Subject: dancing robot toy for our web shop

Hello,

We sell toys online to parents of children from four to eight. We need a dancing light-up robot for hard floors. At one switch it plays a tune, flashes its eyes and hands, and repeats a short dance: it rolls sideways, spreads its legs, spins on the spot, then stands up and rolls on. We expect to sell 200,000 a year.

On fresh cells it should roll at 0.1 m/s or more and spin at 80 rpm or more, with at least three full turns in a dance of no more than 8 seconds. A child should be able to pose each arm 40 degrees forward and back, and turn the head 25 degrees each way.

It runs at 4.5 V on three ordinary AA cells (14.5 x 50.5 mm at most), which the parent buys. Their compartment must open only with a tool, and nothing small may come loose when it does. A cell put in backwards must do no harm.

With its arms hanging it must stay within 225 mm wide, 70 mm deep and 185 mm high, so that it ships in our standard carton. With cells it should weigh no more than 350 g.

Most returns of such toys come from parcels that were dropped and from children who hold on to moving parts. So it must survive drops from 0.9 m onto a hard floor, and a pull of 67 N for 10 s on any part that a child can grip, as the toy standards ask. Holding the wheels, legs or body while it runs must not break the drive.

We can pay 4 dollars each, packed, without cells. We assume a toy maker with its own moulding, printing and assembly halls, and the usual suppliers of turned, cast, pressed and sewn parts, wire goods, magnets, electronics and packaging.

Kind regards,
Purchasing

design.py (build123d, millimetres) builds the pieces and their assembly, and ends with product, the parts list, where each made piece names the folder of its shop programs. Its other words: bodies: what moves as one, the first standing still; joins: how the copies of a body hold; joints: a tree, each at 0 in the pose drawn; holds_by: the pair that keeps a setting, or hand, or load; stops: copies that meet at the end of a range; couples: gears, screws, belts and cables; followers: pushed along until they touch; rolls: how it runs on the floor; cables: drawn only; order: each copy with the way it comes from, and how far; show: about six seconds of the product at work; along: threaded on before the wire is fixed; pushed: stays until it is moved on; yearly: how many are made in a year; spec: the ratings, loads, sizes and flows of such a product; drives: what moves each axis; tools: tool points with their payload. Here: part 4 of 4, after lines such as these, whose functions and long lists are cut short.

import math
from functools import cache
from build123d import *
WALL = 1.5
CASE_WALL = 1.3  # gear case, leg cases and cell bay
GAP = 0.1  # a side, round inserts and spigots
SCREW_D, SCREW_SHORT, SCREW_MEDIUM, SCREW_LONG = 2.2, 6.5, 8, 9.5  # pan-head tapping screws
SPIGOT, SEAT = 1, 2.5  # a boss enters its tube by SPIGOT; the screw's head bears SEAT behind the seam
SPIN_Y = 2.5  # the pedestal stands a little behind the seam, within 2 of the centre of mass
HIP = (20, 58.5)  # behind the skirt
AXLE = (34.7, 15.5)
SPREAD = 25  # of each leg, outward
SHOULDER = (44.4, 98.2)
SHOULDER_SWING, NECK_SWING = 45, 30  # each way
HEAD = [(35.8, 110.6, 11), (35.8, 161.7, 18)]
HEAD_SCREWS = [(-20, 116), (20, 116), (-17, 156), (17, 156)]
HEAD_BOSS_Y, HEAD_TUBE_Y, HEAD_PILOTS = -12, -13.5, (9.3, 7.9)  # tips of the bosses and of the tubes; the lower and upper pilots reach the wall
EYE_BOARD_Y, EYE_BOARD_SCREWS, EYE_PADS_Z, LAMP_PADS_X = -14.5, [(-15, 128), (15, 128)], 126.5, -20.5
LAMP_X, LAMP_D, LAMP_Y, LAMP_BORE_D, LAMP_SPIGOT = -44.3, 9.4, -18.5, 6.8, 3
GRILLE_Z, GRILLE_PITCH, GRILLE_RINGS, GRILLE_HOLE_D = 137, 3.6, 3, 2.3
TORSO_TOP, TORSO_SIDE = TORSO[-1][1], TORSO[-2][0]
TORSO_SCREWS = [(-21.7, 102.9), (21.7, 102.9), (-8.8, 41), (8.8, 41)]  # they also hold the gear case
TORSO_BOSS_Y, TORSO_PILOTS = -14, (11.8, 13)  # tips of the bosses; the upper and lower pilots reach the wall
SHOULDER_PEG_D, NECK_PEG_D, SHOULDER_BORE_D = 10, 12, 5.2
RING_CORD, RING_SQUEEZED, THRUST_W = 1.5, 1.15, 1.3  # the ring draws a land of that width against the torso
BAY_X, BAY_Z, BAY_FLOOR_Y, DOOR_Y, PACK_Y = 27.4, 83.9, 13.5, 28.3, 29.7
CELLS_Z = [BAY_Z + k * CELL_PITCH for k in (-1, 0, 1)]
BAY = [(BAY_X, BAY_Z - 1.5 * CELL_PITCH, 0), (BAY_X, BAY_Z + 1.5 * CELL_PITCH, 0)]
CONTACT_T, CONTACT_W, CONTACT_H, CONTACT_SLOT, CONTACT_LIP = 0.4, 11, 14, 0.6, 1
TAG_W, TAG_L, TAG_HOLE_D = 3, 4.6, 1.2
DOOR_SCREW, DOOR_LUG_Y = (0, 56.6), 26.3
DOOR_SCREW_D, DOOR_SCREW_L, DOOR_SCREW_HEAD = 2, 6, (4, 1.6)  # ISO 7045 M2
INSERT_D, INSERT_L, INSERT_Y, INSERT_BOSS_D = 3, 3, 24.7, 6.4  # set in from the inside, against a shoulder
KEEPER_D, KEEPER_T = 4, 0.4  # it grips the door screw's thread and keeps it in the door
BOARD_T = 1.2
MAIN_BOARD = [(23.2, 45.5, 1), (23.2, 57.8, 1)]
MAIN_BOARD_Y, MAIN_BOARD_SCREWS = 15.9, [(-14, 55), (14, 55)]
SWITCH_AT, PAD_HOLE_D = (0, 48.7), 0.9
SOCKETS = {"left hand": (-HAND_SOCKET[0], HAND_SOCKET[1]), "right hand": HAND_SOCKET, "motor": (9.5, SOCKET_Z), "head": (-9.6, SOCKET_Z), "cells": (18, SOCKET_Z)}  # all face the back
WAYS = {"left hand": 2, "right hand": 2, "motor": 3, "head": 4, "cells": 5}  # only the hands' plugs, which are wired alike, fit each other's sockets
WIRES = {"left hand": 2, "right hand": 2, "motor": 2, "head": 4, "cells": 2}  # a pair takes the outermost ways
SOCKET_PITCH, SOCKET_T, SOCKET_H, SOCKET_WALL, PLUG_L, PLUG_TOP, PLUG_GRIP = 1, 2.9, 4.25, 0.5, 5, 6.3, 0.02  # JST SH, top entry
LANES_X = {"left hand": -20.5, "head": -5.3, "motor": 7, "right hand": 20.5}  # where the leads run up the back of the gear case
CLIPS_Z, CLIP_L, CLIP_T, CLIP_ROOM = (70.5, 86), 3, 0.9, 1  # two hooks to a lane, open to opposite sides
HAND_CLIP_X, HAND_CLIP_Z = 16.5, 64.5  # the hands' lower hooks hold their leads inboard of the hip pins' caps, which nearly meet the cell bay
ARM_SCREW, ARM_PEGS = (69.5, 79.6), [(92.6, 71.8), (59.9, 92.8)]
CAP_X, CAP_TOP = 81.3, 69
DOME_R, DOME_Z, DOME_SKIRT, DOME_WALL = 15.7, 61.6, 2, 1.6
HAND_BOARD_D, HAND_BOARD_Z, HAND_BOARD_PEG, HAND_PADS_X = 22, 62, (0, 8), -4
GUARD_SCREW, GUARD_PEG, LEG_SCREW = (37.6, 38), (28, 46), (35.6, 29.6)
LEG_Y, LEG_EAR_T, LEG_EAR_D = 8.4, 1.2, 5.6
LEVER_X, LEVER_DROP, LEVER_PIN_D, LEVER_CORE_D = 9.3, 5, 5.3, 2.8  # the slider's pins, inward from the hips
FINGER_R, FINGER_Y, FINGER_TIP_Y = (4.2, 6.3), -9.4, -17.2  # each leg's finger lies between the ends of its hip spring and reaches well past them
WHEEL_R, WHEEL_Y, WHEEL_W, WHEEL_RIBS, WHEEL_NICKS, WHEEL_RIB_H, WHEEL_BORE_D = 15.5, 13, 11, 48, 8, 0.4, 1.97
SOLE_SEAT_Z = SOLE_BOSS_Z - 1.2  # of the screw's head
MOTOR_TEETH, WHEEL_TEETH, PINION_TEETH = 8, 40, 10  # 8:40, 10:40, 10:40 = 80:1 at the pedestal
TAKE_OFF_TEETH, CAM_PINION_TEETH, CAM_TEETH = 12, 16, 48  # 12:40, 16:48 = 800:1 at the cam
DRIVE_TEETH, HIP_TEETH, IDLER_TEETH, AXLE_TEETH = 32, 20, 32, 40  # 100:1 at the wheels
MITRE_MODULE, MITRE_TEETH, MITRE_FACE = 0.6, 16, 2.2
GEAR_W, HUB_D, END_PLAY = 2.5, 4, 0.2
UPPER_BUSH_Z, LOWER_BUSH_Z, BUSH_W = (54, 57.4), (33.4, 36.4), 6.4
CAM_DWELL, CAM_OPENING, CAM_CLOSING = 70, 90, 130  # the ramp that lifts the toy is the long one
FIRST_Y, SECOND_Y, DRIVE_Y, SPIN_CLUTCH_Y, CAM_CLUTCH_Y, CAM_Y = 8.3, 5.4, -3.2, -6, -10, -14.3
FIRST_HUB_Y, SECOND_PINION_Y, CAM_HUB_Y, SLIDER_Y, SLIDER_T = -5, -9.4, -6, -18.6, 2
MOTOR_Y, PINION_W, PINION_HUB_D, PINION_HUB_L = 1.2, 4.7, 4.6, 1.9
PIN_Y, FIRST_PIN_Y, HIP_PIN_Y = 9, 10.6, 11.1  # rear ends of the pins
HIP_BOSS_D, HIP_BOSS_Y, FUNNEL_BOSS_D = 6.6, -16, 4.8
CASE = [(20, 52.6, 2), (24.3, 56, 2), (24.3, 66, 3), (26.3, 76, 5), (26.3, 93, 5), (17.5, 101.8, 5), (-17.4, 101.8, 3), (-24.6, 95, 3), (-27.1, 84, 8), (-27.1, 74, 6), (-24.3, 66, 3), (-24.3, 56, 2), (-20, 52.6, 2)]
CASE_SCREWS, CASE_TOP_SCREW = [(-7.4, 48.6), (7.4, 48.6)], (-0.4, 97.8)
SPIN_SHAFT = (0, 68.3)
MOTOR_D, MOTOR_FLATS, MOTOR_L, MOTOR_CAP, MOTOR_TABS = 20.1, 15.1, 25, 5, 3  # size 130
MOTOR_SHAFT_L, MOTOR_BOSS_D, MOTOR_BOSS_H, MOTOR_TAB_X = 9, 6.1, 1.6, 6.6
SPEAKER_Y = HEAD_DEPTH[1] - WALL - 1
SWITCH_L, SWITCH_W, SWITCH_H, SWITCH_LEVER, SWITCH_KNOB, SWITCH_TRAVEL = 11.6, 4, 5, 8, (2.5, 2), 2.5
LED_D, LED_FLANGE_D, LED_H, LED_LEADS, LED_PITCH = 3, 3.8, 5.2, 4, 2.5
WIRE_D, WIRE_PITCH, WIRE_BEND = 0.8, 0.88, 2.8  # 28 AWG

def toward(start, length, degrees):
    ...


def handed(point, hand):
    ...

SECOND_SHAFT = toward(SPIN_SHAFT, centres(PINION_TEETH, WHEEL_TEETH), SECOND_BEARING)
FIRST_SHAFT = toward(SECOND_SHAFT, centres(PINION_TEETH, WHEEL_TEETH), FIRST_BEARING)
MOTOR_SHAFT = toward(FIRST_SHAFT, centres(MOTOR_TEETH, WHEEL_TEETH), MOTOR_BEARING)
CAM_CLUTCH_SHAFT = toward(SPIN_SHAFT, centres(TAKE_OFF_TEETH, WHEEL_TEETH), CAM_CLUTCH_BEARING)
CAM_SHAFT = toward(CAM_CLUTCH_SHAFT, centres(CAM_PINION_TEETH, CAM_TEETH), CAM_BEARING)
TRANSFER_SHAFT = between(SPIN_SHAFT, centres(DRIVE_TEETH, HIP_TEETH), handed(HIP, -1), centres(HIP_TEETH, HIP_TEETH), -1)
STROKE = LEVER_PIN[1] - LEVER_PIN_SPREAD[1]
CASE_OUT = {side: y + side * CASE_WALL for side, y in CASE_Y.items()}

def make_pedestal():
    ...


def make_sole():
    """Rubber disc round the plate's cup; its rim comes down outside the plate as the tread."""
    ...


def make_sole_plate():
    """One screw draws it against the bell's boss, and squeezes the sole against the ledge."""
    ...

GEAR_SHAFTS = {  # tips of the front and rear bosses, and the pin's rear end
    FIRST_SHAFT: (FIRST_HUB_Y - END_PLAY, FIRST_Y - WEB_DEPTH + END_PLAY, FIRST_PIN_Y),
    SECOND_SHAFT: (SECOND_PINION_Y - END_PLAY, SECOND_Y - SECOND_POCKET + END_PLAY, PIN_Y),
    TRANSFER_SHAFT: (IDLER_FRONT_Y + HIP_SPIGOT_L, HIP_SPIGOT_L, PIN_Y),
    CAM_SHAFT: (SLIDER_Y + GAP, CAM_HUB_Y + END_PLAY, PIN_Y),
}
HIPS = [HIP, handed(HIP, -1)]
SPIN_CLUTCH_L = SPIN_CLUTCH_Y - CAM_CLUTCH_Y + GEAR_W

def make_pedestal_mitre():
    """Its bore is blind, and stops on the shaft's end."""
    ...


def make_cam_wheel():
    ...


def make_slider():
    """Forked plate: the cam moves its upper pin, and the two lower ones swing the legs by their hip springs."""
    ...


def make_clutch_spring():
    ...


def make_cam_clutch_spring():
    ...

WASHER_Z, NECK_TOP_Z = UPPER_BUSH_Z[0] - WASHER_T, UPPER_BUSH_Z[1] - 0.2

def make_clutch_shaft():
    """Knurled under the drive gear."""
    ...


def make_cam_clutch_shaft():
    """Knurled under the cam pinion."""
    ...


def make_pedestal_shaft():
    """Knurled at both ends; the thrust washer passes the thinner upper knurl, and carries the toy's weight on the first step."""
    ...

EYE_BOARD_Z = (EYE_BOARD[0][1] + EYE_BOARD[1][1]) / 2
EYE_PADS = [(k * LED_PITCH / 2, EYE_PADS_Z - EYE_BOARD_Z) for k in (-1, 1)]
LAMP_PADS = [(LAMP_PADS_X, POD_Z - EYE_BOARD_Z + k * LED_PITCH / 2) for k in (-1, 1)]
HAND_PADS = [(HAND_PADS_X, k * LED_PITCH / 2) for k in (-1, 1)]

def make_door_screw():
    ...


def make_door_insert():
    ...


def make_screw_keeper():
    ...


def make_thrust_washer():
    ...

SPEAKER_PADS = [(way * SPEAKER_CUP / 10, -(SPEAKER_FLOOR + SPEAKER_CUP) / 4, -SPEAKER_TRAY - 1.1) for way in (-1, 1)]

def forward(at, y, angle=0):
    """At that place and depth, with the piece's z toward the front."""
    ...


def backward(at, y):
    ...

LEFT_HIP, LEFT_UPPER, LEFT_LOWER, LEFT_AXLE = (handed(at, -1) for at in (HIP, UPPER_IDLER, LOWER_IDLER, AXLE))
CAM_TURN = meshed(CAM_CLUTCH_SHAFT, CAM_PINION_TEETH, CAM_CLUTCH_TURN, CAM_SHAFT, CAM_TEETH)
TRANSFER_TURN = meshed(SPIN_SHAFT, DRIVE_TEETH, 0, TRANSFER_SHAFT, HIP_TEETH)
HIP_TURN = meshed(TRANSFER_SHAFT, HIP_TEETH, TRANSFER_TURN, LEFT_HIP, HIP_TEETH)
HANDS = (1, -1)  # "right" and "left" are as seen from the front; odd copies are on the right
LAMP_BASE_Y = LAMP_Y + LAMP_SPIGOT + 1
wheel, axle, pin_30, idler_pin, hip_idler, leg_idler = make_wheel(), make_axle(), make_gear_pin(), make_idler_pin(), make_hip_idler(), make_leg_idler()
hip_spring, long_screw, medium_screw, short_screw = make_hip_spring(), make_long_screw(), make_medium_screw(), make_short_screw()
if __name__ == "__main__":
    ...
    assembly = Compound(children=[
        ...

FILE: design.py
        forward(CAM_SHAFT, CAM_Y, CAM_TURN) * make_cam_wheel(),  # Cam wheel-1
        Location() * make_slider(),  # Slider-1
        forward(SPIN_SHAFT, PIN_Y) * make_clutch_shaft(),  # Clutch shaft-1
        forward(CAM_CLUTCH_SHAFT, PIN_Y) * make_cam_clutch_shaft(),  # Cam clutch shaft-1
        forward(SPIN_SHAFT, SPIN_CLUTCH_Y - SPIN_CLUTCH_L) * make_clutch_spring(),  # Clutch spring-1
        backward(CAM_CLUTCH_SHAFT, CAM_CLUTCH_Y) * make_cam_clutch_spring(),  # Cam clutch spring-1
        *[forward(at, end) * pin_30 for at, (_, _, end) in GEAR_SHAFTS.items()],  # Gear pin
        *[forward(at, HIP_PIN_Y) * pin_30 for at in HIPS],  # Gear pin
        *[forward(at, DRIVE_Y, turn) * hip_idler for at, turn in ((TRANSFER_SHAFT, TRANSFER_TURN), (LEFT_HIP, HIP_TURN))],  # Hip idler
        Pos(0, SPIN_Y, SPIN_SHAFT[1]) * Rot(180, 0, 180 / MITRE_TEETH) * make_pedestal_mitre(),  # Pedestal mitre-1
        Pos(0, SPIN_Y) * make_pedestal_shaft(),  # Pedestal shaft-1
        Pos(0, SPIN_Y, WASHER_Z) * make_thrust_washer(),  # Thrust washer-1
        Pos(0, SPIN_Y) * make_pedestal(),  # Pedestal-1
        Pos(0, SPIN_Y) * make_sole(),  # Sole-1
        Pos(0, SPIN_Y) * make_sole_plate(),  # Sole plate-1
        Pos(0, SPIN_Y, SOLE_SEAT_Z) * Rot(180, 0, 0) * short_screw,  # Sole screw-1
        *[backward(at, TORSO_BOSS_Y + WALL) * long_screw for at in TORSO_SCREWS],  # Torso screw
        *[backward(at, HEAD_BOSS_Y + WALL) * medium_screw for at in HEAD_SCREWS],  # Head screw
        *[backward(handed(at, hand), SEAT) * medium_screw for at in (SHOULDER, ARM_SCREW) for hand in HANDS],  # Arm screw
        *[backward(handed(LEG_SCREW, hand), SEAT) * medium_screw for hand in HANDS],  # Leg screw
        *[backward(handed(GUARD_SCREW, hand), LEG_EAR_T + CASE_WALL) * long_screw for hand in HANDS],  # Guard screw
        *[backward(at, SPIN_Y + SEAT) * medium_screw for at in (CASE_TOP_SCREW, *CASE_SCREWS)],  # Case screw
        backward(DOOR_SCREW, DOOR_LUG_Y + WALL) * make_door_screw(),  # Door screw-1
        forward(DOOR_SCREW, INSERT_Y - INSERT_L) * make_door_insert(),  # Door insert-1
        forward(DOOR_SCREW, DOOR_LUG_Y - GAP) * make_screw_keeper(),  # Screw keeper-1
        *[Pos(hand * CAP_X, 0, HAND_BOARD_Z - BOARD_T) * Rot(180, 0, 0) * short_screw for hand in HANDS],  # Board screw
        *[backward(at, EYE_BOARD_Y + BOARD_T) * short_screw for at in EYE_BOARD_SCREWS],  # Board screw
        *[backward(at, MAIN_BOARD_Y) * short_screw for at in MAIN_BOARD_SCREWS],  # Board screw
    ])


# ---- The product
WHITE, GREY, GREEN, BLACK, IVORY = "#efece4 plastic", "#716a66 plastic", "#3b524f plastic", "#141b18 plastic", "#f2efe2 plastic"
POM, STEEL = "acetal (POM)", "cold-heading steel C10C"
MADE = [
    ("ABS", WHITE, ["Torso front", "Battery door", "Head front", "Head rear", "Shoulder cap right", "Shoulder cap left"]),
    ("ABS", GREY, ["Arm front right", "Arm front left", "Guard front right", "Guard front left", "Guard rear right", "Guard rear left", "Pedestal"]),
    ("ABS", GREEN, ["Hand cap", "Leg front right", "Leg front left", "Leg rear right", "Leg rear left", "Wheel", "Sole plate"]),
    ("ABS", "#1f4a2c plastic", ["Ear pod front", "Ear pod rear"]),
    ("ABS", BLACK, ["Visor", "Chest panel", "Chest bar", "Belly badge", "Arm inlay"]),
    ("ABS", "#a23c3a plastic", ["Crest lens"]),
    ("PC", WHITE, ["Torso rear"]),  # these rear shells carry the 67 N pull
    ("PC", GREY, ["Arm rear right", "Arm rear left"]),
    ("PC", "#a8e6f5 plastic", ["Eye lens"]),
    ("PC", "clear", ["Dome", "Ear lens"]),
    ("TPE", "#3b524f rubber", ["Sole"]),
    (POM, IVORY, ["Gear case front", "Gear case rear", "Motor pinion", "First gear", "Second gear", "Spin clutch wheel", "Drive gear", "Pedestal mitre", "Cam clutch wheel", "Cam pinion", "Cam wheel", "Hip idler", "Leg idler", "Axle gear"]),
    ("PA6-GF30", BLACK, ["Slider"]),
    (STEEL, "nickel", ["Gear pin", "Idler pin", "Clutch shaft", "Cam clutch shaft", "Axle", "Pedestal shaft"]),
    ("brass C260", "nickel", ["Bridge contact", "Terminal contact"]),
    ("spring steel", "nickel", ["Cell spring"]),
    ("spring steel", "steel", ["Hip spring"]),
    ("stainless steel 304", "stainless steel", ["Clutch spring", "Cam clutch spring"]),
    ("FR4", "green", ["Main board", "Eye board", "Hand board"]),
]
MOTOR_NAME, SPEAKER_NAME, SWITCH_NAME = "small brushed DC motor 130, 6 V, 12500 rpm", "small loudspeaker 28 x 5, 32 ohm, 0.25 W", "slide switch SPDT, 11.6 x 4, 2.5 mm travel, lever 8"
BOUGHT = {
    **{name: {"bought": f"TAPPING {SCREW_D}x{SCREW_LONG}"} for name in ("Torso screw", "Guard screw")},
    **{name: {"bought": f"TAPPING {SCREW_D}x{SCREW_MEDIUM}"} for name in ("Head screw", "Arm screw", "Leg screw", "Case screw")},
    **{name: {"bought": f"TAPPING {SCREW_D}x{SCREW_SHORT}"} for name in ("Board screw", "Sole screw")},
    "Door screw": {"bought": f"ISO7045 M{DOOR_SCREW_D}x{DOOR_SCREW_L}"},
    "Door insert": {"bought": f"INSERT M{DOOR_SCREW_D}x{INSERT_L}"},
    "Screw keeper": {"bought": "captive-screw retaining washer M2, 4 x 0.4, nylon", "material": "PA6", "finish": "white plastic", "grams": 0.004, "threads": [{"male": False, "d": DOOR_SCREW_D, "pitch": 0.4, "from": [0, 0, 0], "to": [0, 0, KEEPER_T]}]},
    "Shoulder ring": {"bought": f"ORING {SHOULDER_PEG_D}x{RING_CORD}"},
    "Neck ring": {"bought": f"ORING {NECK_PEG_D}x{RING_CORD}"},
    "Thrust washer": {"bought": "shim ring 3 x 6 x 0.5, steel, DIN 988", "material": "steel strip, cold rolled", "finish": "steel", "grams": 0.083},
    "Cell": {"bought": "CELL AA", "grams": 23},  # alkaline
    "Ear lamp": {"bought": "LED 3"},
    "Motor": {"bought": MOTOR_NAME, "material": "steel", "finish": "zinc steel", "grams": 16.6},
    "Motor shaft": {"bought": MOTOR_NAME, "material": "steel", "finish": "steel", "grams": 0.27},
    "Motor capacitor": {"bought": "ceramic disc capacitor 100 nF 50 V, 5 mm", "material": "ceramic", "finish": "#c8772e plastic", "grams": 0.15},
    "Speaker basket": {"bought": SPEAKER_NAME, "material": "zinc steel", "finish": "zinc steel", "grams": 5.2},
    "Speaker cone": {"bought": SPEAKER_NAME, "material": "paper or polyester film", "finish": "black", "grams": 0.16, "flexible": True},
    "Speaker gasket": {"bought": SPEAKER_NAME, "material": "grey board", "finish": "grey", "grams": 0.08},
    "Speaker terminals": {"bought": SPEAKER_NAME, "material": "epoxy board with solder pads", "finish": "green", "grams": 0.03},
    "Switch": {"bought": SWITCH_NAME, "material": "zinc steel", "finish": "zinc steel", "grams": 0.51},
    "Switch lever": {"bought": SWITCH_NAME, "material": "pom", "finish": "black plastic", "grams": 0.06},
    **{name: {"bought": f"JST SH socket BM0{pins}B-SRSS-TB, 1 A", "material": "PA6", "finish": "white plastic", "grams": grams} for name, pins, grams in (("Socket", 2, 0.06), ("Three way socket", 3, 0.075), ("Head socket", 4, 0.09), ("Five way socket", 5, 0.105))},
    **{name: {"bought": f"JST SH plug SHR-0{pins}V-S-B with crimp contacts, 1 A", "material": "PA6", "finish": "white plastic", "grams": grams} for name, pins, grams in (("Plug", 2, 0.04), ("Three way plug", 3, 0.05), ("Head plug", 4, 0.07), ("Five way plug", 5, 0.07))},
}
FRONT, BACK, ABOVE, BELOW = [0, -1, 0], [0, 1, 0], [0, 0, 1], [0, 0, -1]
SIDES = (("right", 1, 1), ("left", -1, 2))  # name, hand, copy
MOTOR = ["Motor-1", "Motor shaft-1"]
SPEAKER = ["Speaker basket-1", "Speaker cone-1", "Speaker gasket-1", "Speaker terminals-1"]
SOCKET_COPIES = ["Socket-1", "Socket-2", "Three way socket-1", "Head socket-1", "Five way socket-1"]
PLUG_COPIES = ["Plug-1", "Plug-2", "Three way plug-1", "Head plug-1", "Five way plug-1"]  # hands, motor, head and cells


def copies(name, *numbers):
    return [f"{name}-{n}" for n in numbers]


def point(at, y=0):
    return [at[0], y, at[1]]


def hinge(name, on, at, axis=FRONT, **more):
    return {"name": name, "type": "hinge", "on": on, "moves": name, "at": point(at), "axis": axis, **more}


def geared(follows, teeth, gear, drive, drive_teeth, drive_gear):
    return {"follows": follows, "drive": drive, "ratio": -drive_teeth / teeth, "between": [gear, drive_gear]}


def put(names, way=None, travel=40, **more):
    return {"put": [names] if isinstance(names, str) else names, **({"from": way, "travel": travel} if way else {}), **more}


def arm_steps(side, n):
    return [
        {"group": f"{side} hand", "steps": [put(f"Hand cap-{n}"), put(f"Hand board-{n}", BELOW), put(f"Board screw-{n}", BELOW), put(f"Dome-{n}", BELOW)]},
        {"group": f"{side} arm", "steps": [put(f"Arm rear {side}-1"), put(f"@{side} hand", FRONT), put(f"Arm front {side}-1", FRONT), put(f"Shoulder cap {side}-1", FRONT), put(copies("Arm screw", n, n + 2), BACK), put(f"Arm inlay-{n}", FRONT), put(f"Shoulder ring-{n}", in_place="opened")]},
    ]


def leg_steps(side, n):
    gearing = [put(copies("Idler pin", 1, 2), BACK), put("Leg idler-1", BACK), put("Leg idler-2", BACK), put("Hip idler-2", BACK), put("@driven axle", BACK, 60)] if side == "left" else [put("Axle-1", BACK, 60)]
    return {"group": f"{side} leg", "steps": [put(f"Leg front {side}-1"), *gearing, put(f"Leg rear {side}-1", BACK), put(f"Leg screw-{n}", BACK), put(f"Wheel-{2 * n - 1}", FRONT), put(f"Wheel-{2 * n}", BACK), put(f"Hip spring-{n}", FRONT), put(f"Guard front {side}-1", FRONT), put(f"Guard rear {side}-1", BACK), put(f"Guard screw-{n}", BACK)]}


ORDER = [
    {"group": "motor", "steps": [put(MOTOR), put("Motor pinion-1", BACK)]},
    {"group": "spin clutch", "steps": [put("Clutch shaft-1"), put("Clutch spring-1", BACK), put("Spin clutch wheel-1", BACK), put("Drive gear-1", BACK)]},
    {"group": "cam clutch", "steps": [put("Cam clutch shaft-1"), put("Cam clutch spring-1", FRONT), put("Cam clutch wheel-1", FRONT), put("Cam pinion-1", FRONT)]},
    {"group": "pedestal", "steps": [put("Pedestal-1"), put("Pedestal shaft-1", ABOVE), put("Thrust washer-1", ABOVE), put("Pedestal mitre-1", ABOVE), put("Sole-1", BELOW), put("Sole plate-1", BELOW), put("Sole screw-1", BELOW)]},
    {"group": "main board", "steps": [put("Main board-1"), put(SOCKET_COPIES, BACK), put(["Switch-1", "Switch lever-1"], BACK)]},
    {"group": "driven axle", "steps": [put("Axle-2"), put("Axle gear-1", FRONT)]},
    *(leg_steps(side, n) for side, _, n in SIDES),
    {"group": "gearbox", "steps": [
        put("Gear case front-1"), put("Slider-1", BACK), put(copies("Gear pin", 1, 2, 3, 4), BACK), put("Cam wheel-1", BACK), put("@cam clutch", BACK), put("@spin clutch", BACK), put("@motor", BACK), put("Motor capacitor-1", FRONT),
        *(put(f"@{side} leg", path=[[0, HIP_BOSS_Y - FINGER_TIP_Y + END_PLAY, 0], point(handed(toward((0, 0), 40, LEVER_DROP), hand))]) for side, hand, _ in SIDES), put(copies("Gear pin", 5, 6), BACK),  # the hip springs' ends slide over the slider's pins
        put("Hip idler-1", BACK), put("Second gear-1", BACK), put("First gear-1", BACK), put("@pedestal", BACK, 60),  # teeth, ratchets, cam groove and the slider's guides get plastics grease
        put("Gear case rear-1", BACK), put(copies("Case screw", 1, 2, 3), BACK), put("@main board", BACK), put(copies("Board screw", 5, 6), BACK)]},
    *(step for side, _, n in SIDES for step in arm_steps(side, n)),
    {"group": "ear pod", "steps": [put("Ear lens-1"), put("Ear lamp-1", BACK), put("Ear pod front-1", BACK)]},
    {"group": "head rear", "steps": [put("Head rear-1"), put(SPEAKER, FRONT), put("Ear pod rear-1", FRONT)]},
    {"group": "head", "steps": [
        put("Head front-1"), put("Crest lens-1", FRONT), put("Visor-1", BACK), put(copies("Eye lens", 1, 2), BACK), put("Eye board-1", BACK), put(copies("Board screw", 3, 4), BACK),
        put("@ear pod", BACK), put("@head rear", BACK), put(copies("Head screw", 1, 2, 3, 4), BACK), put("Neck ring-1", in_place="opened")]},
    {"group": "lower bridge", "steps": [put("Bridge contact-1"), put("Cell spring-1", [-1, 0, 0])]},
    {"group": "upper bridge", "steps": [put("Bridge contact-2"), put("Cell spring-2", [1, 0, 0])]},
    {"group": "minus terminal", "steps": [put("Terminal contact-1"), put("Cell spring-3", [-1, 0, 0])]},
    {"group": "back", "steps": [put("Torso rear-1"), put("Door insert-1", FRONT), put("@lower bridge", BACK), put("@upper bridge", BACK), put("@minus terminal", BACK), put("Terminal contact-2", BACK)]},
    put("Torso front-1"), put(["Chest panel-1", "Chest bar-1", "Chest bar-2", "Belly badge-1"], FRONT), put("@gearbox", BACK, 70), put("@head", BACK, 60), put("@right arm", BACK, 60), put("@left arm", BACK, 60),
    put(PLUG_COPIES[:-1], BACK), put(PLUG_COPIES[-1], BACK),  # their leads go under the hooks; the cells' lead reaches with the back held 50 off
    put("@back", BACK, 70), put(copies("Torso screw", 1, 2, 3, 4), BACK, 60), put(copies("Cell", 1, 2, 3), BACK),
    put("Screw keeper-1", BACK), put("Battery door-1", path=[[0, 0.2, -1.5], [0, 30, 0]], turn={"at": [0, DOOR_Y, BAY[1][1]], "axis": [1, 0, 0], "angle": 7}), put("Door screw-1", BACK),
]

# ---- Wiring
PLUG_Y = MAIN_BOARD_Y + PLUG_TOP
LOOP_Y, UNDER_Z = PLUG_Y + WIRE_BEND, MAIN_BOARD[1][1] + 1.3  # each lead turns behind its plug, and passes between the board and the cell bay
RUN_Y, OVER_Z = CASE_OUT[1] + CLIP_ROOM / 2, CASE[5][1] + 1.5  # wires run behind and over the gear case
EYE_PADS_Y, TAG_Y, TAB_Y = EYE_BOARD_Y + BOARD_T, BAY_FLOOR_Y - TAG_L + TAG_W / 2, MOTOR_Y - MOTOR_L - MOTOR_TABS / 2


def wire(colour, *runs):
    """A wire along runs of (body, corner, corner, ...), with every corner rounded."""
    corners, through = [(body, Vector(corner)) for body, *run in runs for corner in run], []
    legs = [b - a for (_, a), (_, b) in zip(corners, corners[1:])]
    for (body, here), before, after in zip(corners, [legs[0], *legs], [*legs, legs[-1]]):
        reach = WIRE_BEND * math.tan(math.radians(before.get_angle(after)) / 2)
        ends = [(-reach, before), (reach, after)] if reach > 0.2 else [(0, before.normalized() + after.normalized())]
        through += [[body, list(here + leg.normalized() * step), list(leg.normalized())] for step, leg in ends]
    return {"d": WIRE_D, "finish": f"{colour} plastic", "through": through}


def plugged(lead, k):
    """The first two corners of wire k of a plug, counted along x."""
    middle, z = SOCKETS[lead]
    x = middle + (k / (WIRES[lead] - 1) - 0.5) * (WAYS[lead] - 1) * SOCKET_PITCH
    return (x, PLUG_Y - 0.2, z), (x, LOOP_Y, z)


def lane(lead, k):
    return LANES_X[lead] + (k - (WIRES[lead] - 1) / 2) * WIRE_PITCH


def to_lane(lead, k):
    """From the plug, over the board, to the foot of the lead's lane."""
    start, turn = plugged(lead, k)
    x, onward = start[0], lane(lead, k)
    return start, turn, (x, LOOP_Y, UNDER_Z), (x, RUN_Y, UNDER_Z), (onward, RUN_Y, CLIPS_Z[0] - CLIP_L - math.copysign(k / 2, onward - x))


def cell_lead(colour, k, hand, z):
    """Not clipped, and long enough to be plugged in before the back goes on."""
    x, side, low = hand * (BAY_X - CONTACT_T / 2), hand * MAIN_BOARD[0][0], MAIN_BOARD[0][1] + 0.4
    loop = [(SOCKETS["cells"][0] - 7, LOOP_Y, low), (2 + side, LOOP_Y, low)] * (hand < 0)
    return wire(colour, ("torso", *plugged("cells", k), *loop, (side, LOOP_Y, UNDER_Z), (side, RUN_Y + 0.3, UNDER_Z), (side + hand, RUN_Y + 1, z - 5), (x, TAG_Y, z - TAG_W / 2)))


def motor_lead(colour, k):
    x, tab, run = MOTOR_SHAFT[0] + (k - 0.5) * 1.4, MOTOR_SHAFT[0] + (2 * k - 1) * MOTOR_TAB_X, lane("motor", k)
    return wire(colour, ("torso", *to_lane("motor", k), (run, RUN_Y, CLIPS_Z[1] + CLIP_L), (run, RUN_Y + 0.5, OVER_Z), (run, -9 - k, OVER_Z), (x, -18 - k, OVER_Z), (x, TAB_Y + 0.4, OVER_Z), (x, TAB_Y, 97.5), (tab, TAB_Y, MOTOR_SHAFT[1] + 1)))


def head_lead(colour, k, *onward):
    x, run = (k - 1.5) * WIRE_PITCH, lane("head", k)
    return wire(colour, ("torso", *to_lane("head", k), (run, RUN_Y, CLIPS_Z[1] + CLIP_L), (run, RUN_Y + 0.5, OVER_Z), (run + 1.5, 4.8, OVER_Z), (x, 0, OVER_Z)), ("head", (x, 0, HEAD[0][1] + 4), *onward))


def eye_lead(colour, k):
    x = EYE_PADS[k][0]
    return head_lead(colour, k, (x - 7, -1, 121), (x, -4, EYE_PADS_Z), (x, EYE_PADS_Y, EYE_PADS_Z))


def speaker_lead(colour, k):
    x, z, y = SPEAKER_PADS[k][0], GRILLE_Z + SPEAKER_PADS[k][1], SPEAKER_Y + SPEAKER_PADS[k][2] - 0.2
    return head_lead(colour, k + 2, (x + 7, 2, 122), (x, 8, z), (x, y, z))


def lamp_lead(colour, k):
    z = EYE_BOARD_Z + LAMP_PADS[k][1]
    return wire(colour, ("head", (LAMP_PADS_X, EYE_PADS_Y, z), (LAMP_PADS_X, -0.5, z), (LAMP_X + 0.6, -0.5, z), (LAMP_X, LAMP_BASE_Y + LED_LEADS, z)))


def hand_lead(colour, side, hand, k):
    """Wire k counts outward."""
    pin_k = k if hand > 0 else 1 - k
    x, y, pad = lane("right hand", k), 1.4 - k * WIRE_PITCH, (CAP_X + HAND_PADS_X, -hand * HAND_PADS[pin_k][1])
    inboard = HAND_CLIP_X + (k - 0.5) * WIRE_PITCH
    hooked = [(inboard, RUN_Y, UNDER_Z), (inboard, RUN_Y, HAND_CLIP_Z + CLIP_L), (x, RUN_Y, CLIPS_Z[1] - CLIP_L)]
    body = [*hooked, (x, RUN_Y, 91 - k / 2), (x + 4, RUN_Y + 0.2, 97.6 - k / 2), (26.3 - k * WIRE_PITCH, y, SHOULDER[1] + 0.6 - k)]
    arm = [(34, y, SHOULDER[1] + 0.6), (39, y, 97.6), (41.2, y, 94.75), (51.6, y, 90.5), (58, y, 86), (66, y, 75.2), (72, pad[1], 74.4), (*pad, 74.4), (*pad, HAND_BOARD_Z)]
    return wire(colour, ("torso", *to_lane(f"{side} hand", pin_k)[:3], *(handed(corner, hand) for corner in body)), (f"{side} arm", *(handed(corner, hand) for corner in arm)))


CABLES = [
    cell_lead("red", 0, -1, CELLS_Z[0]), cell_lead("black", 1, 1, CELLS_Z[2]),
    motor_lead("red", 0), motor_lead("black", 1),
    eye_lead("red", 0), eye_lead("blue", 1), speaker_lead("yellow", 0), speaker_lead("white", 1), lamp_lead("red", 0), lamp_lead("blue", 1),
    *(hand_lead(colour, side, hand, k) for side, hand, _ in SIDES for k, colour in enumerate(("red", "blue")[::hand])),
]

# ---- The routine, in degrees of the pedestal shaft
SPIN_SPEED, SPIN_TURNS = 560, 4
CYCLE = 360 * WHEEL_TEETH / TAKE_OFF_TEETH * CAM_TEETH / CAM_PINION_TEETH
LANDS = CYCLE * (CAM_DWELL / 2 + CAM_OPENING * 2 / 3) / 360  # two thirds down the ramp the legs are 19 degrees out, and the sole meets the floor
LIFTS = LANDS + 360 * SPIN_TURNS
ROLL = math.radians(DRIVE_TEETH / AXLE_TEETH) * WHEEL_R  # mm a degree

PIECES = {name: {"folder": name.lower().replace(" ", "_"), "material": material, "finish": finish} for material, finish, names in MADE for name in names}
PIECES["Bridge contact"]["set"] = True  # its tab is folded over in place

product = {
    "name": "Dancing light-up toy robot",
    "yearly": 200000,
    "pieces": {**PIECES, **BOUGHT},
    "bodies": {
        # The thrust washer is loose between the pedestal shaft and the gear case, so it can stay still while either turns:
        # the pedestal in the air while the toy rolls, or the toy once its sole is on the floor
        "washer": ["Thrust washer-1"],
        "pedestal": ["Pedestal-1", "Sole-1", "Sole plate-1", "Sole screw-1", "Pedestal shaft-1", "Pedestal mitre-1"],
        "torso": ["Torso front-1", "Torso rear-1", "Chest panel-1", *copies("Chest bar", 1, 2), "Belly badge-1", "Battery door-1", "Door screw-1", "Screw keeper-1", "Door insert-1", *copies("Torso screw", 1, 2, 3, 4), *copies("Bridge contact", 1, 2), *copies("Terminal contact", 1, 2), *copies("Cell spring", 1, 2, 3), *copies("Cell", 1, 2, 3),
                  "Main board-1", "Switch-1", *SOCKET_COPIES, *PLUG_COPIES, *copies("Board screw", 5, 6), "Gear case front-1", "Gear case rear-1", *copies("Case screw", 1, 2, 3), "Motor-1", "Motor capacitor-1", *copies("Gear pin", 1, 2, 3, 4, 5, 6)],
        "head": ["Head front-1", "Head rear-1", "Visor-1", *copies("Eye lens", 1, 2), "Eye board-1", *copies("Board screw", 3, 4), "Crest lens-1", "Ear pod front-1", "Ear pod rear-1", "Ear lens-1", "Ear lamp-1", *SPEAKER, *copies("Head screw", 1, 2, 3, 4), "Neck ring-1"],
        **{f"{side} arm": [*(f"{name} {side}-1" for name in ("Shoulder cap", "Arm front", "Arm rear")), *(f"{name}-{n}" for name in ("Arm inlay", "Hand cap", "Hand board", "Board screw", "Dome", "Shoulder ring")), *copies("Arm screw", n, n + 2)] for side, _, n in SIDES},
        # A hip spring moves with its leg; it opens against the leg only when the leg is forced
        **{f"{side} leg": [*(f"{name} {side}-1" for name in ("Leg front", "Leg rear", "Guard front", "Guard rear")), *(f"{name}-{n}" for name in ("Leg screw", "Guard screw", "Hip spring")), *copies("Idler pin", 1, 2) * (hand < 0)] for side, hand, n in SIDES},
        **{f"{side} wheels": [f"Axle-{n}", *copies("Wheel", 2 * n - 1, 2 * n), *["Axle gear-1"] * (hand < 0)] for side, hand, n in SIDES},
        "rotor": ["Motor shaft-1", "Motor pinion-1"],
        "first gear": ["First gear-1"],
        "second gear": ["Second gear-1"],
        # Each clutch wheel is loose on its shaft and drives it by the sprung ratchet; the two are one body until that slips
        "spin clutch": ["Clutch shaft-1", "Drive gear-1", "Spin clutch wheel-1", "Clutch spring-1"],
        "cam clutch": ["Cam clutch shaft-1", "Cam pinion-1", "Cam clutch wheel-1", "Cam clutch spring-1"],
        "cam": ["Cam wheel-1"],
        "slider": ["Slider-1"],
        "transfer idler": ["Hip idler-1"],
        "hip idler": ["Hip idler-2"],
        "upper idler": ["Leg idler-1"],
        "lower idler": ["Leg idler-2"],
        "switch": ["Switch lever-1"],
    },
    "joins": [
        *(["Torso front-1", inlaid, "glue"] for inlaid in ("Chest panel-1", "Chest bar-1", "Chest bar-2", "Belly badge-1")),
        *(["Visor-1", other, "glue"] for other in ("Head front-1", "Eye lens-1", "Eye lens-2")),
        ["Crest lens-1", "Head front-1", "glue"], ["Speaker gasket-1", "Head rear-1", "glue"], ["Ear lens-1", "Ear pod front-1", "glue"], ["Ear lamp-1", "Ear lens-1", "glue"], ["Ear pod front-1", "Ear pod rear-1", "glue"],
        *([f"Arm inlay-{n}", f"Arm front {side}-1", "glue"] for side, _, n in SIDES),
        *([f"Dome-{n}", f"Hand cap-{n}", "glue"] for n in (1, 2)),
        *([f"Wheel-{n}", f"Axle-{(n + 1) // 2}", "press"] for n in (1, 2, 3, 4)),
        ["Axle gear-1", "Axle-2", "press"], ["Motor pinion-1", "Motor shaft-1", "press"], ["Drive gear-1", "Clutch shaft-1", "press"], ["Cam pinion-1", "Cam clutch shaft-1", "press"],
        *([pressed, "Pedestal shaft-1", "press"] for pressed in ("Pedestal mitre-1", "Pedestal-1")),
        *([socket_copy, "Main board-1", "solder"] for socket_copy in SOCKET_COPIES),
        *([*pair, "press"] for pair in zip(PLUG_COPIES, SOCKET_COPIES)),  # friction lock
        ["Cell spring-1", "Bridge contact-1", "solder"], ["Cell spring-2", "Bridge contact-2", "solder"], ["Cell spring-3", "Terminal contact-1", "solder"], ["Switch-1", "Main board-1", "solder"], ["Motor capacitor-1", "Motor-1", "solder"],
        ["Door insert-1", "Torso rear-1", "press"],  # set in hot
    ],
    "joints": [
        {"name": "heading", "type": "hinge", "on": "washer", "moves": "torso", "at": [0, SPIN_Y, UPPER_BUSH_Z[0]], "axis": BELOW},
        {"name": "spin", "type": "hinge", "on": "torso", "moves": "pedestal", "at": [0, SPIN_Y, UPPER_BUSH_Z[0]], "axis": ABOVE},
        {"name": "neck", "type": "hinge", "on": "torso", "moves": "head", "at": [0, 0, TORSO_TOP], "axis": ABOVE, "range": [-NECK_SWING, NECK_SWING], "holds_by": ["Neck ring-1", "Torso front-1"]},
        *({"name": f"{side} shoulder", "type": "hinge", "on": "torso", "moves": f"{side} arm", "at": [hand * TORSO_SIDE, 0, SHOULDER[1]], "axis": [1, 0, 0], "range": [-SHOULDER_SWING, SHOULDER_SWING], "holds_by": [f"Shoulder ring-{n}", "Torso front-1"]} for side, hand, n in SIDES),
        *({"name": f"{side} hip", "type": "hinge", "on": "torso", "moves": f"{side} leg", "at": point(handed(HIP, hand)), "axis": [0, -hand, 0], "range": [0, SPREAD]} for side, hand, _ in SIDES),
        *(hinge(f"{side} wheels", f"{side} leg", handed(AXLE, hand)) for side, hand, _ in SIDES),
        hinge("rotor", "torso", MOTOR_SHAFT), hinge("first gear", "torso", FIRST_SHAFT), hinge("second gear", "torso", SECOND_SHAFT), hinge("spin clutch", "torso", SPIN_SHAFT),
        hinge("cam clutch", "torso", CAM_CLUTCH_SHAFT), hinge("cam", "torso", CAM_SHAFT), hinge("transfer idler", "torso", TRANSFER_SHAFT), hinge("hip idler", "torso", LEFT_HIP),
        hinge("upper idler", "left leg", LEFT_UPPER), hinge("lower idler", "left leg", LEFT_LOWER),
        {"name": "slider", "type": "slide", "on": "torso", "moves": "slider", "at": point(CAM_SHAFT, SLIDER_Y), "axis": BELOW, "range": [0, STROKE]},
        {"name": "switch", "type": "slide", "on": "torso", "moves": "switch", "at": point(SWITCH_AT, MAIN_BOARD_Y + SWITCH_H / 2), "axis": [1, 0, 0], "range": [0, SWITCH_TRAVEL], "holds_by": ["Switch lever-1", "Switch-1"]},
    ],
    "stops": [
        *({"joint": "neck", "at": way * NECK_SWING, "between": [f"Head {half}-1", f"Torso {half}-1"]} for way, half in ((-1, "front"), (1, "rear"))),
        *({"joint": f"{side} shoulder", "at": way * SHOULDER_SWING, "between": [f"Arm rear {side}-1", f"Torso {half}-1"]} for side, _, _ in SIDES for way, half in ((-1, "front"), (1, "rear"))),
        *({"joint": "slider", "at": at, "between": ["Slider-1", "Gear case front-1"]} for at in (0, STROKE)),
    ],
    "couples": [
        {"follows": "spin clutch", "drive": "spin", "ratio": 1, "between": ["Drive gear-1", "Pedestal mitre-1"]},
        geared("second gear", PINION_TEETH, "Second gear-1", "spin clutch", WHEEL_TEETH, "Spin clutch wheel-1"),
        geared("first gear", PINION_TEETH, "First gear-1", "second gear", WHEEL_TEETH, "Second gear-1"),
        geared("rotor", MOTOR_TEETH, "Motor pinion-1", "first gear", WHEEL_TEETH, "First gear-1"),
        geared("cam clutch", WHEEL_TEETH, "Cam clutch wheel-1", "spin clutch", TAKE_OFF_TEETH, "Spin clutch wheel-1"),
        geared("cam", CAM_TEETH, "Cam wheel-1", "cam clutch", CAM_PINION_TEETH, "Cam pinion-1"),
        geared("transfer idler", HIP_TEETH, "Hip idler-1", "spin clutch", DRIVE_TEETH, "Drive gear-1"),
        geared("hip idler", HIP_TEETH, "Hip idler-2", "transfer idler", HIP_TEETH, "Hip idler-1"),
        geared("lower idler", IDLER_TEETH, "Leg idler-2", "upper idler", IDLER_TEETH, "Leg idler-1"),
        geared("left wheels", AXLE_TEETH, "Axle gear-1", "lower idler", IDLER_TEETH, "Leg idler-2"),
    ],
    "followers": [
        {"joint": "slider", "between": ["Slider-1", "Cam wheel-1"], "pushed": True},  # its pin runs in the cam's groove
        *({"joint": f"{side} hip", "between": [f"Hip spring-{n}", "Slider-1"], "pushed": True} for side, _, n in SIDES),  # each pin of the slider runs between the ends of a hip spring
        {"joint": "upper idler", "between": ["Leg idler-1", "Hip idler-2"], "pushed": True},  # 20:32, and it rolls round the hip idler as the leg swings
    ],
    # The motor gives 0.45 mN m at 7,500 rpm on 4.5 V; 80:1 at 70% makes that 25 mN m at 94 rpm. The clutch slips at 40 mN m.
    # The same motor turns the left wheels at 75 rpm, 0.12 m/s, and the cam once in 6.4 s, which spreads the legs in 1.6 s and closes them in 2.3 s.
    # It runs one way only: the cam's side force then opposes the slider's offset load. Closing asks 11 to 24 mN m (greased to dry) of the cam clutch, which slips at 45 or more.
    "drives": [{"joint": "spin", "by": MOTOR, "rated": 0.025, "peak": 0.04, "speed": SPIN_SPEED}],
    "tools": [{"on": f"Dome-{n}", "at": [hand * CAP_X, 0, DOME_Z - DOME_R], "payload_kg": 0} for _, hand, n in SIDES],  # the hands only carry lights

    # One rail: 4.5 V from three AA cells, 0.3 A running and 0.5 A at the tune's peaks, by pins 1 and 5 of the "cells" lead, Q4, which blocks reversed cells, and F1, a 0.75 A resettable fuse.
    # The slide switch is the only stop: it turns off Q1, which cuts the whole rail. There are no brakes, encoders, sensors or fans.
    # Motor, 0.2 to 0.3 A, and 0.75 A stalled: from the switched rail through F2, a 0.3 A resettable fuse, by pins 1 and 3 of the "motor" lead; D1 and the disc capacitor lie across it.
    # Speaker, 32 ohm, 0.11 A peak: Q2 from the melody chip, through R4, by pins 3 and 4 of the "head" lead.
    # Eyes and ear lamp, 30 mA, and each hand, 30 mA: Q3 from the chip's flasher, by pins 1 and 2 of the "head" lead and the two "hand" leads.
    "cables": CABLES,
    "rolls": {"along": [1, 0, 0], "wheels": [["right wheels", "Wheel-1", "Wheel-2"]]},  # the floor turns these; the gears turn the left pair
    "order": ORDER,
    "show": [  # head and arms are set by hand; then one turn of the cam
        {"move": {"neck": 25, "right shoulder": -40, "left shoulder": 40}, "seconds": 0.6},
        {"move": {"neck": -25, "right shoulder": 40, "left shoulder": -40}, "seconds": 0.7},
        {"move": {"neck": 0, "right shoulder": 0, "left shoulder": 0}, "seconds": 0.4},
        {"move": {"switch": SWITCH_TRAVEL}, "light": True, "seconds": 0.3},
        {"move": {"spin": -LANDS, "roll": -LANDS * ROLL}, "seconds": LANDS / SPIN_SPEED, "steady": True},  # it rolls sideways and spreads its legs, the pedestal turning in the air
        {"move": {"spin": -LIFTS, "heading": LANDS - LIFTS}, "seconds": (LIFTS - LANDS) / SPIN_SPEED, "steady": True},  # the sole stands on the floor, and the toy spins
        {"move": {"spin": -CYCLE, "roll": (LIFTS - LANDS - CYCLE) * ROLL}, "seconds": (CYCLE - LIFTS) / SPIN_SPEED, "steady": True},  # the legs lift it off the pedestal, and it rolls on
    ],
    # It carries no lasting load. Elbows, sole and pedestal shaft are sized for the toy standards' pull of 67 N for 10 s.
    "spec": {"grams": 330, "volts": 4.5, "size": [200, 61, 165]},  # the mass, with cells, is an estimate
}
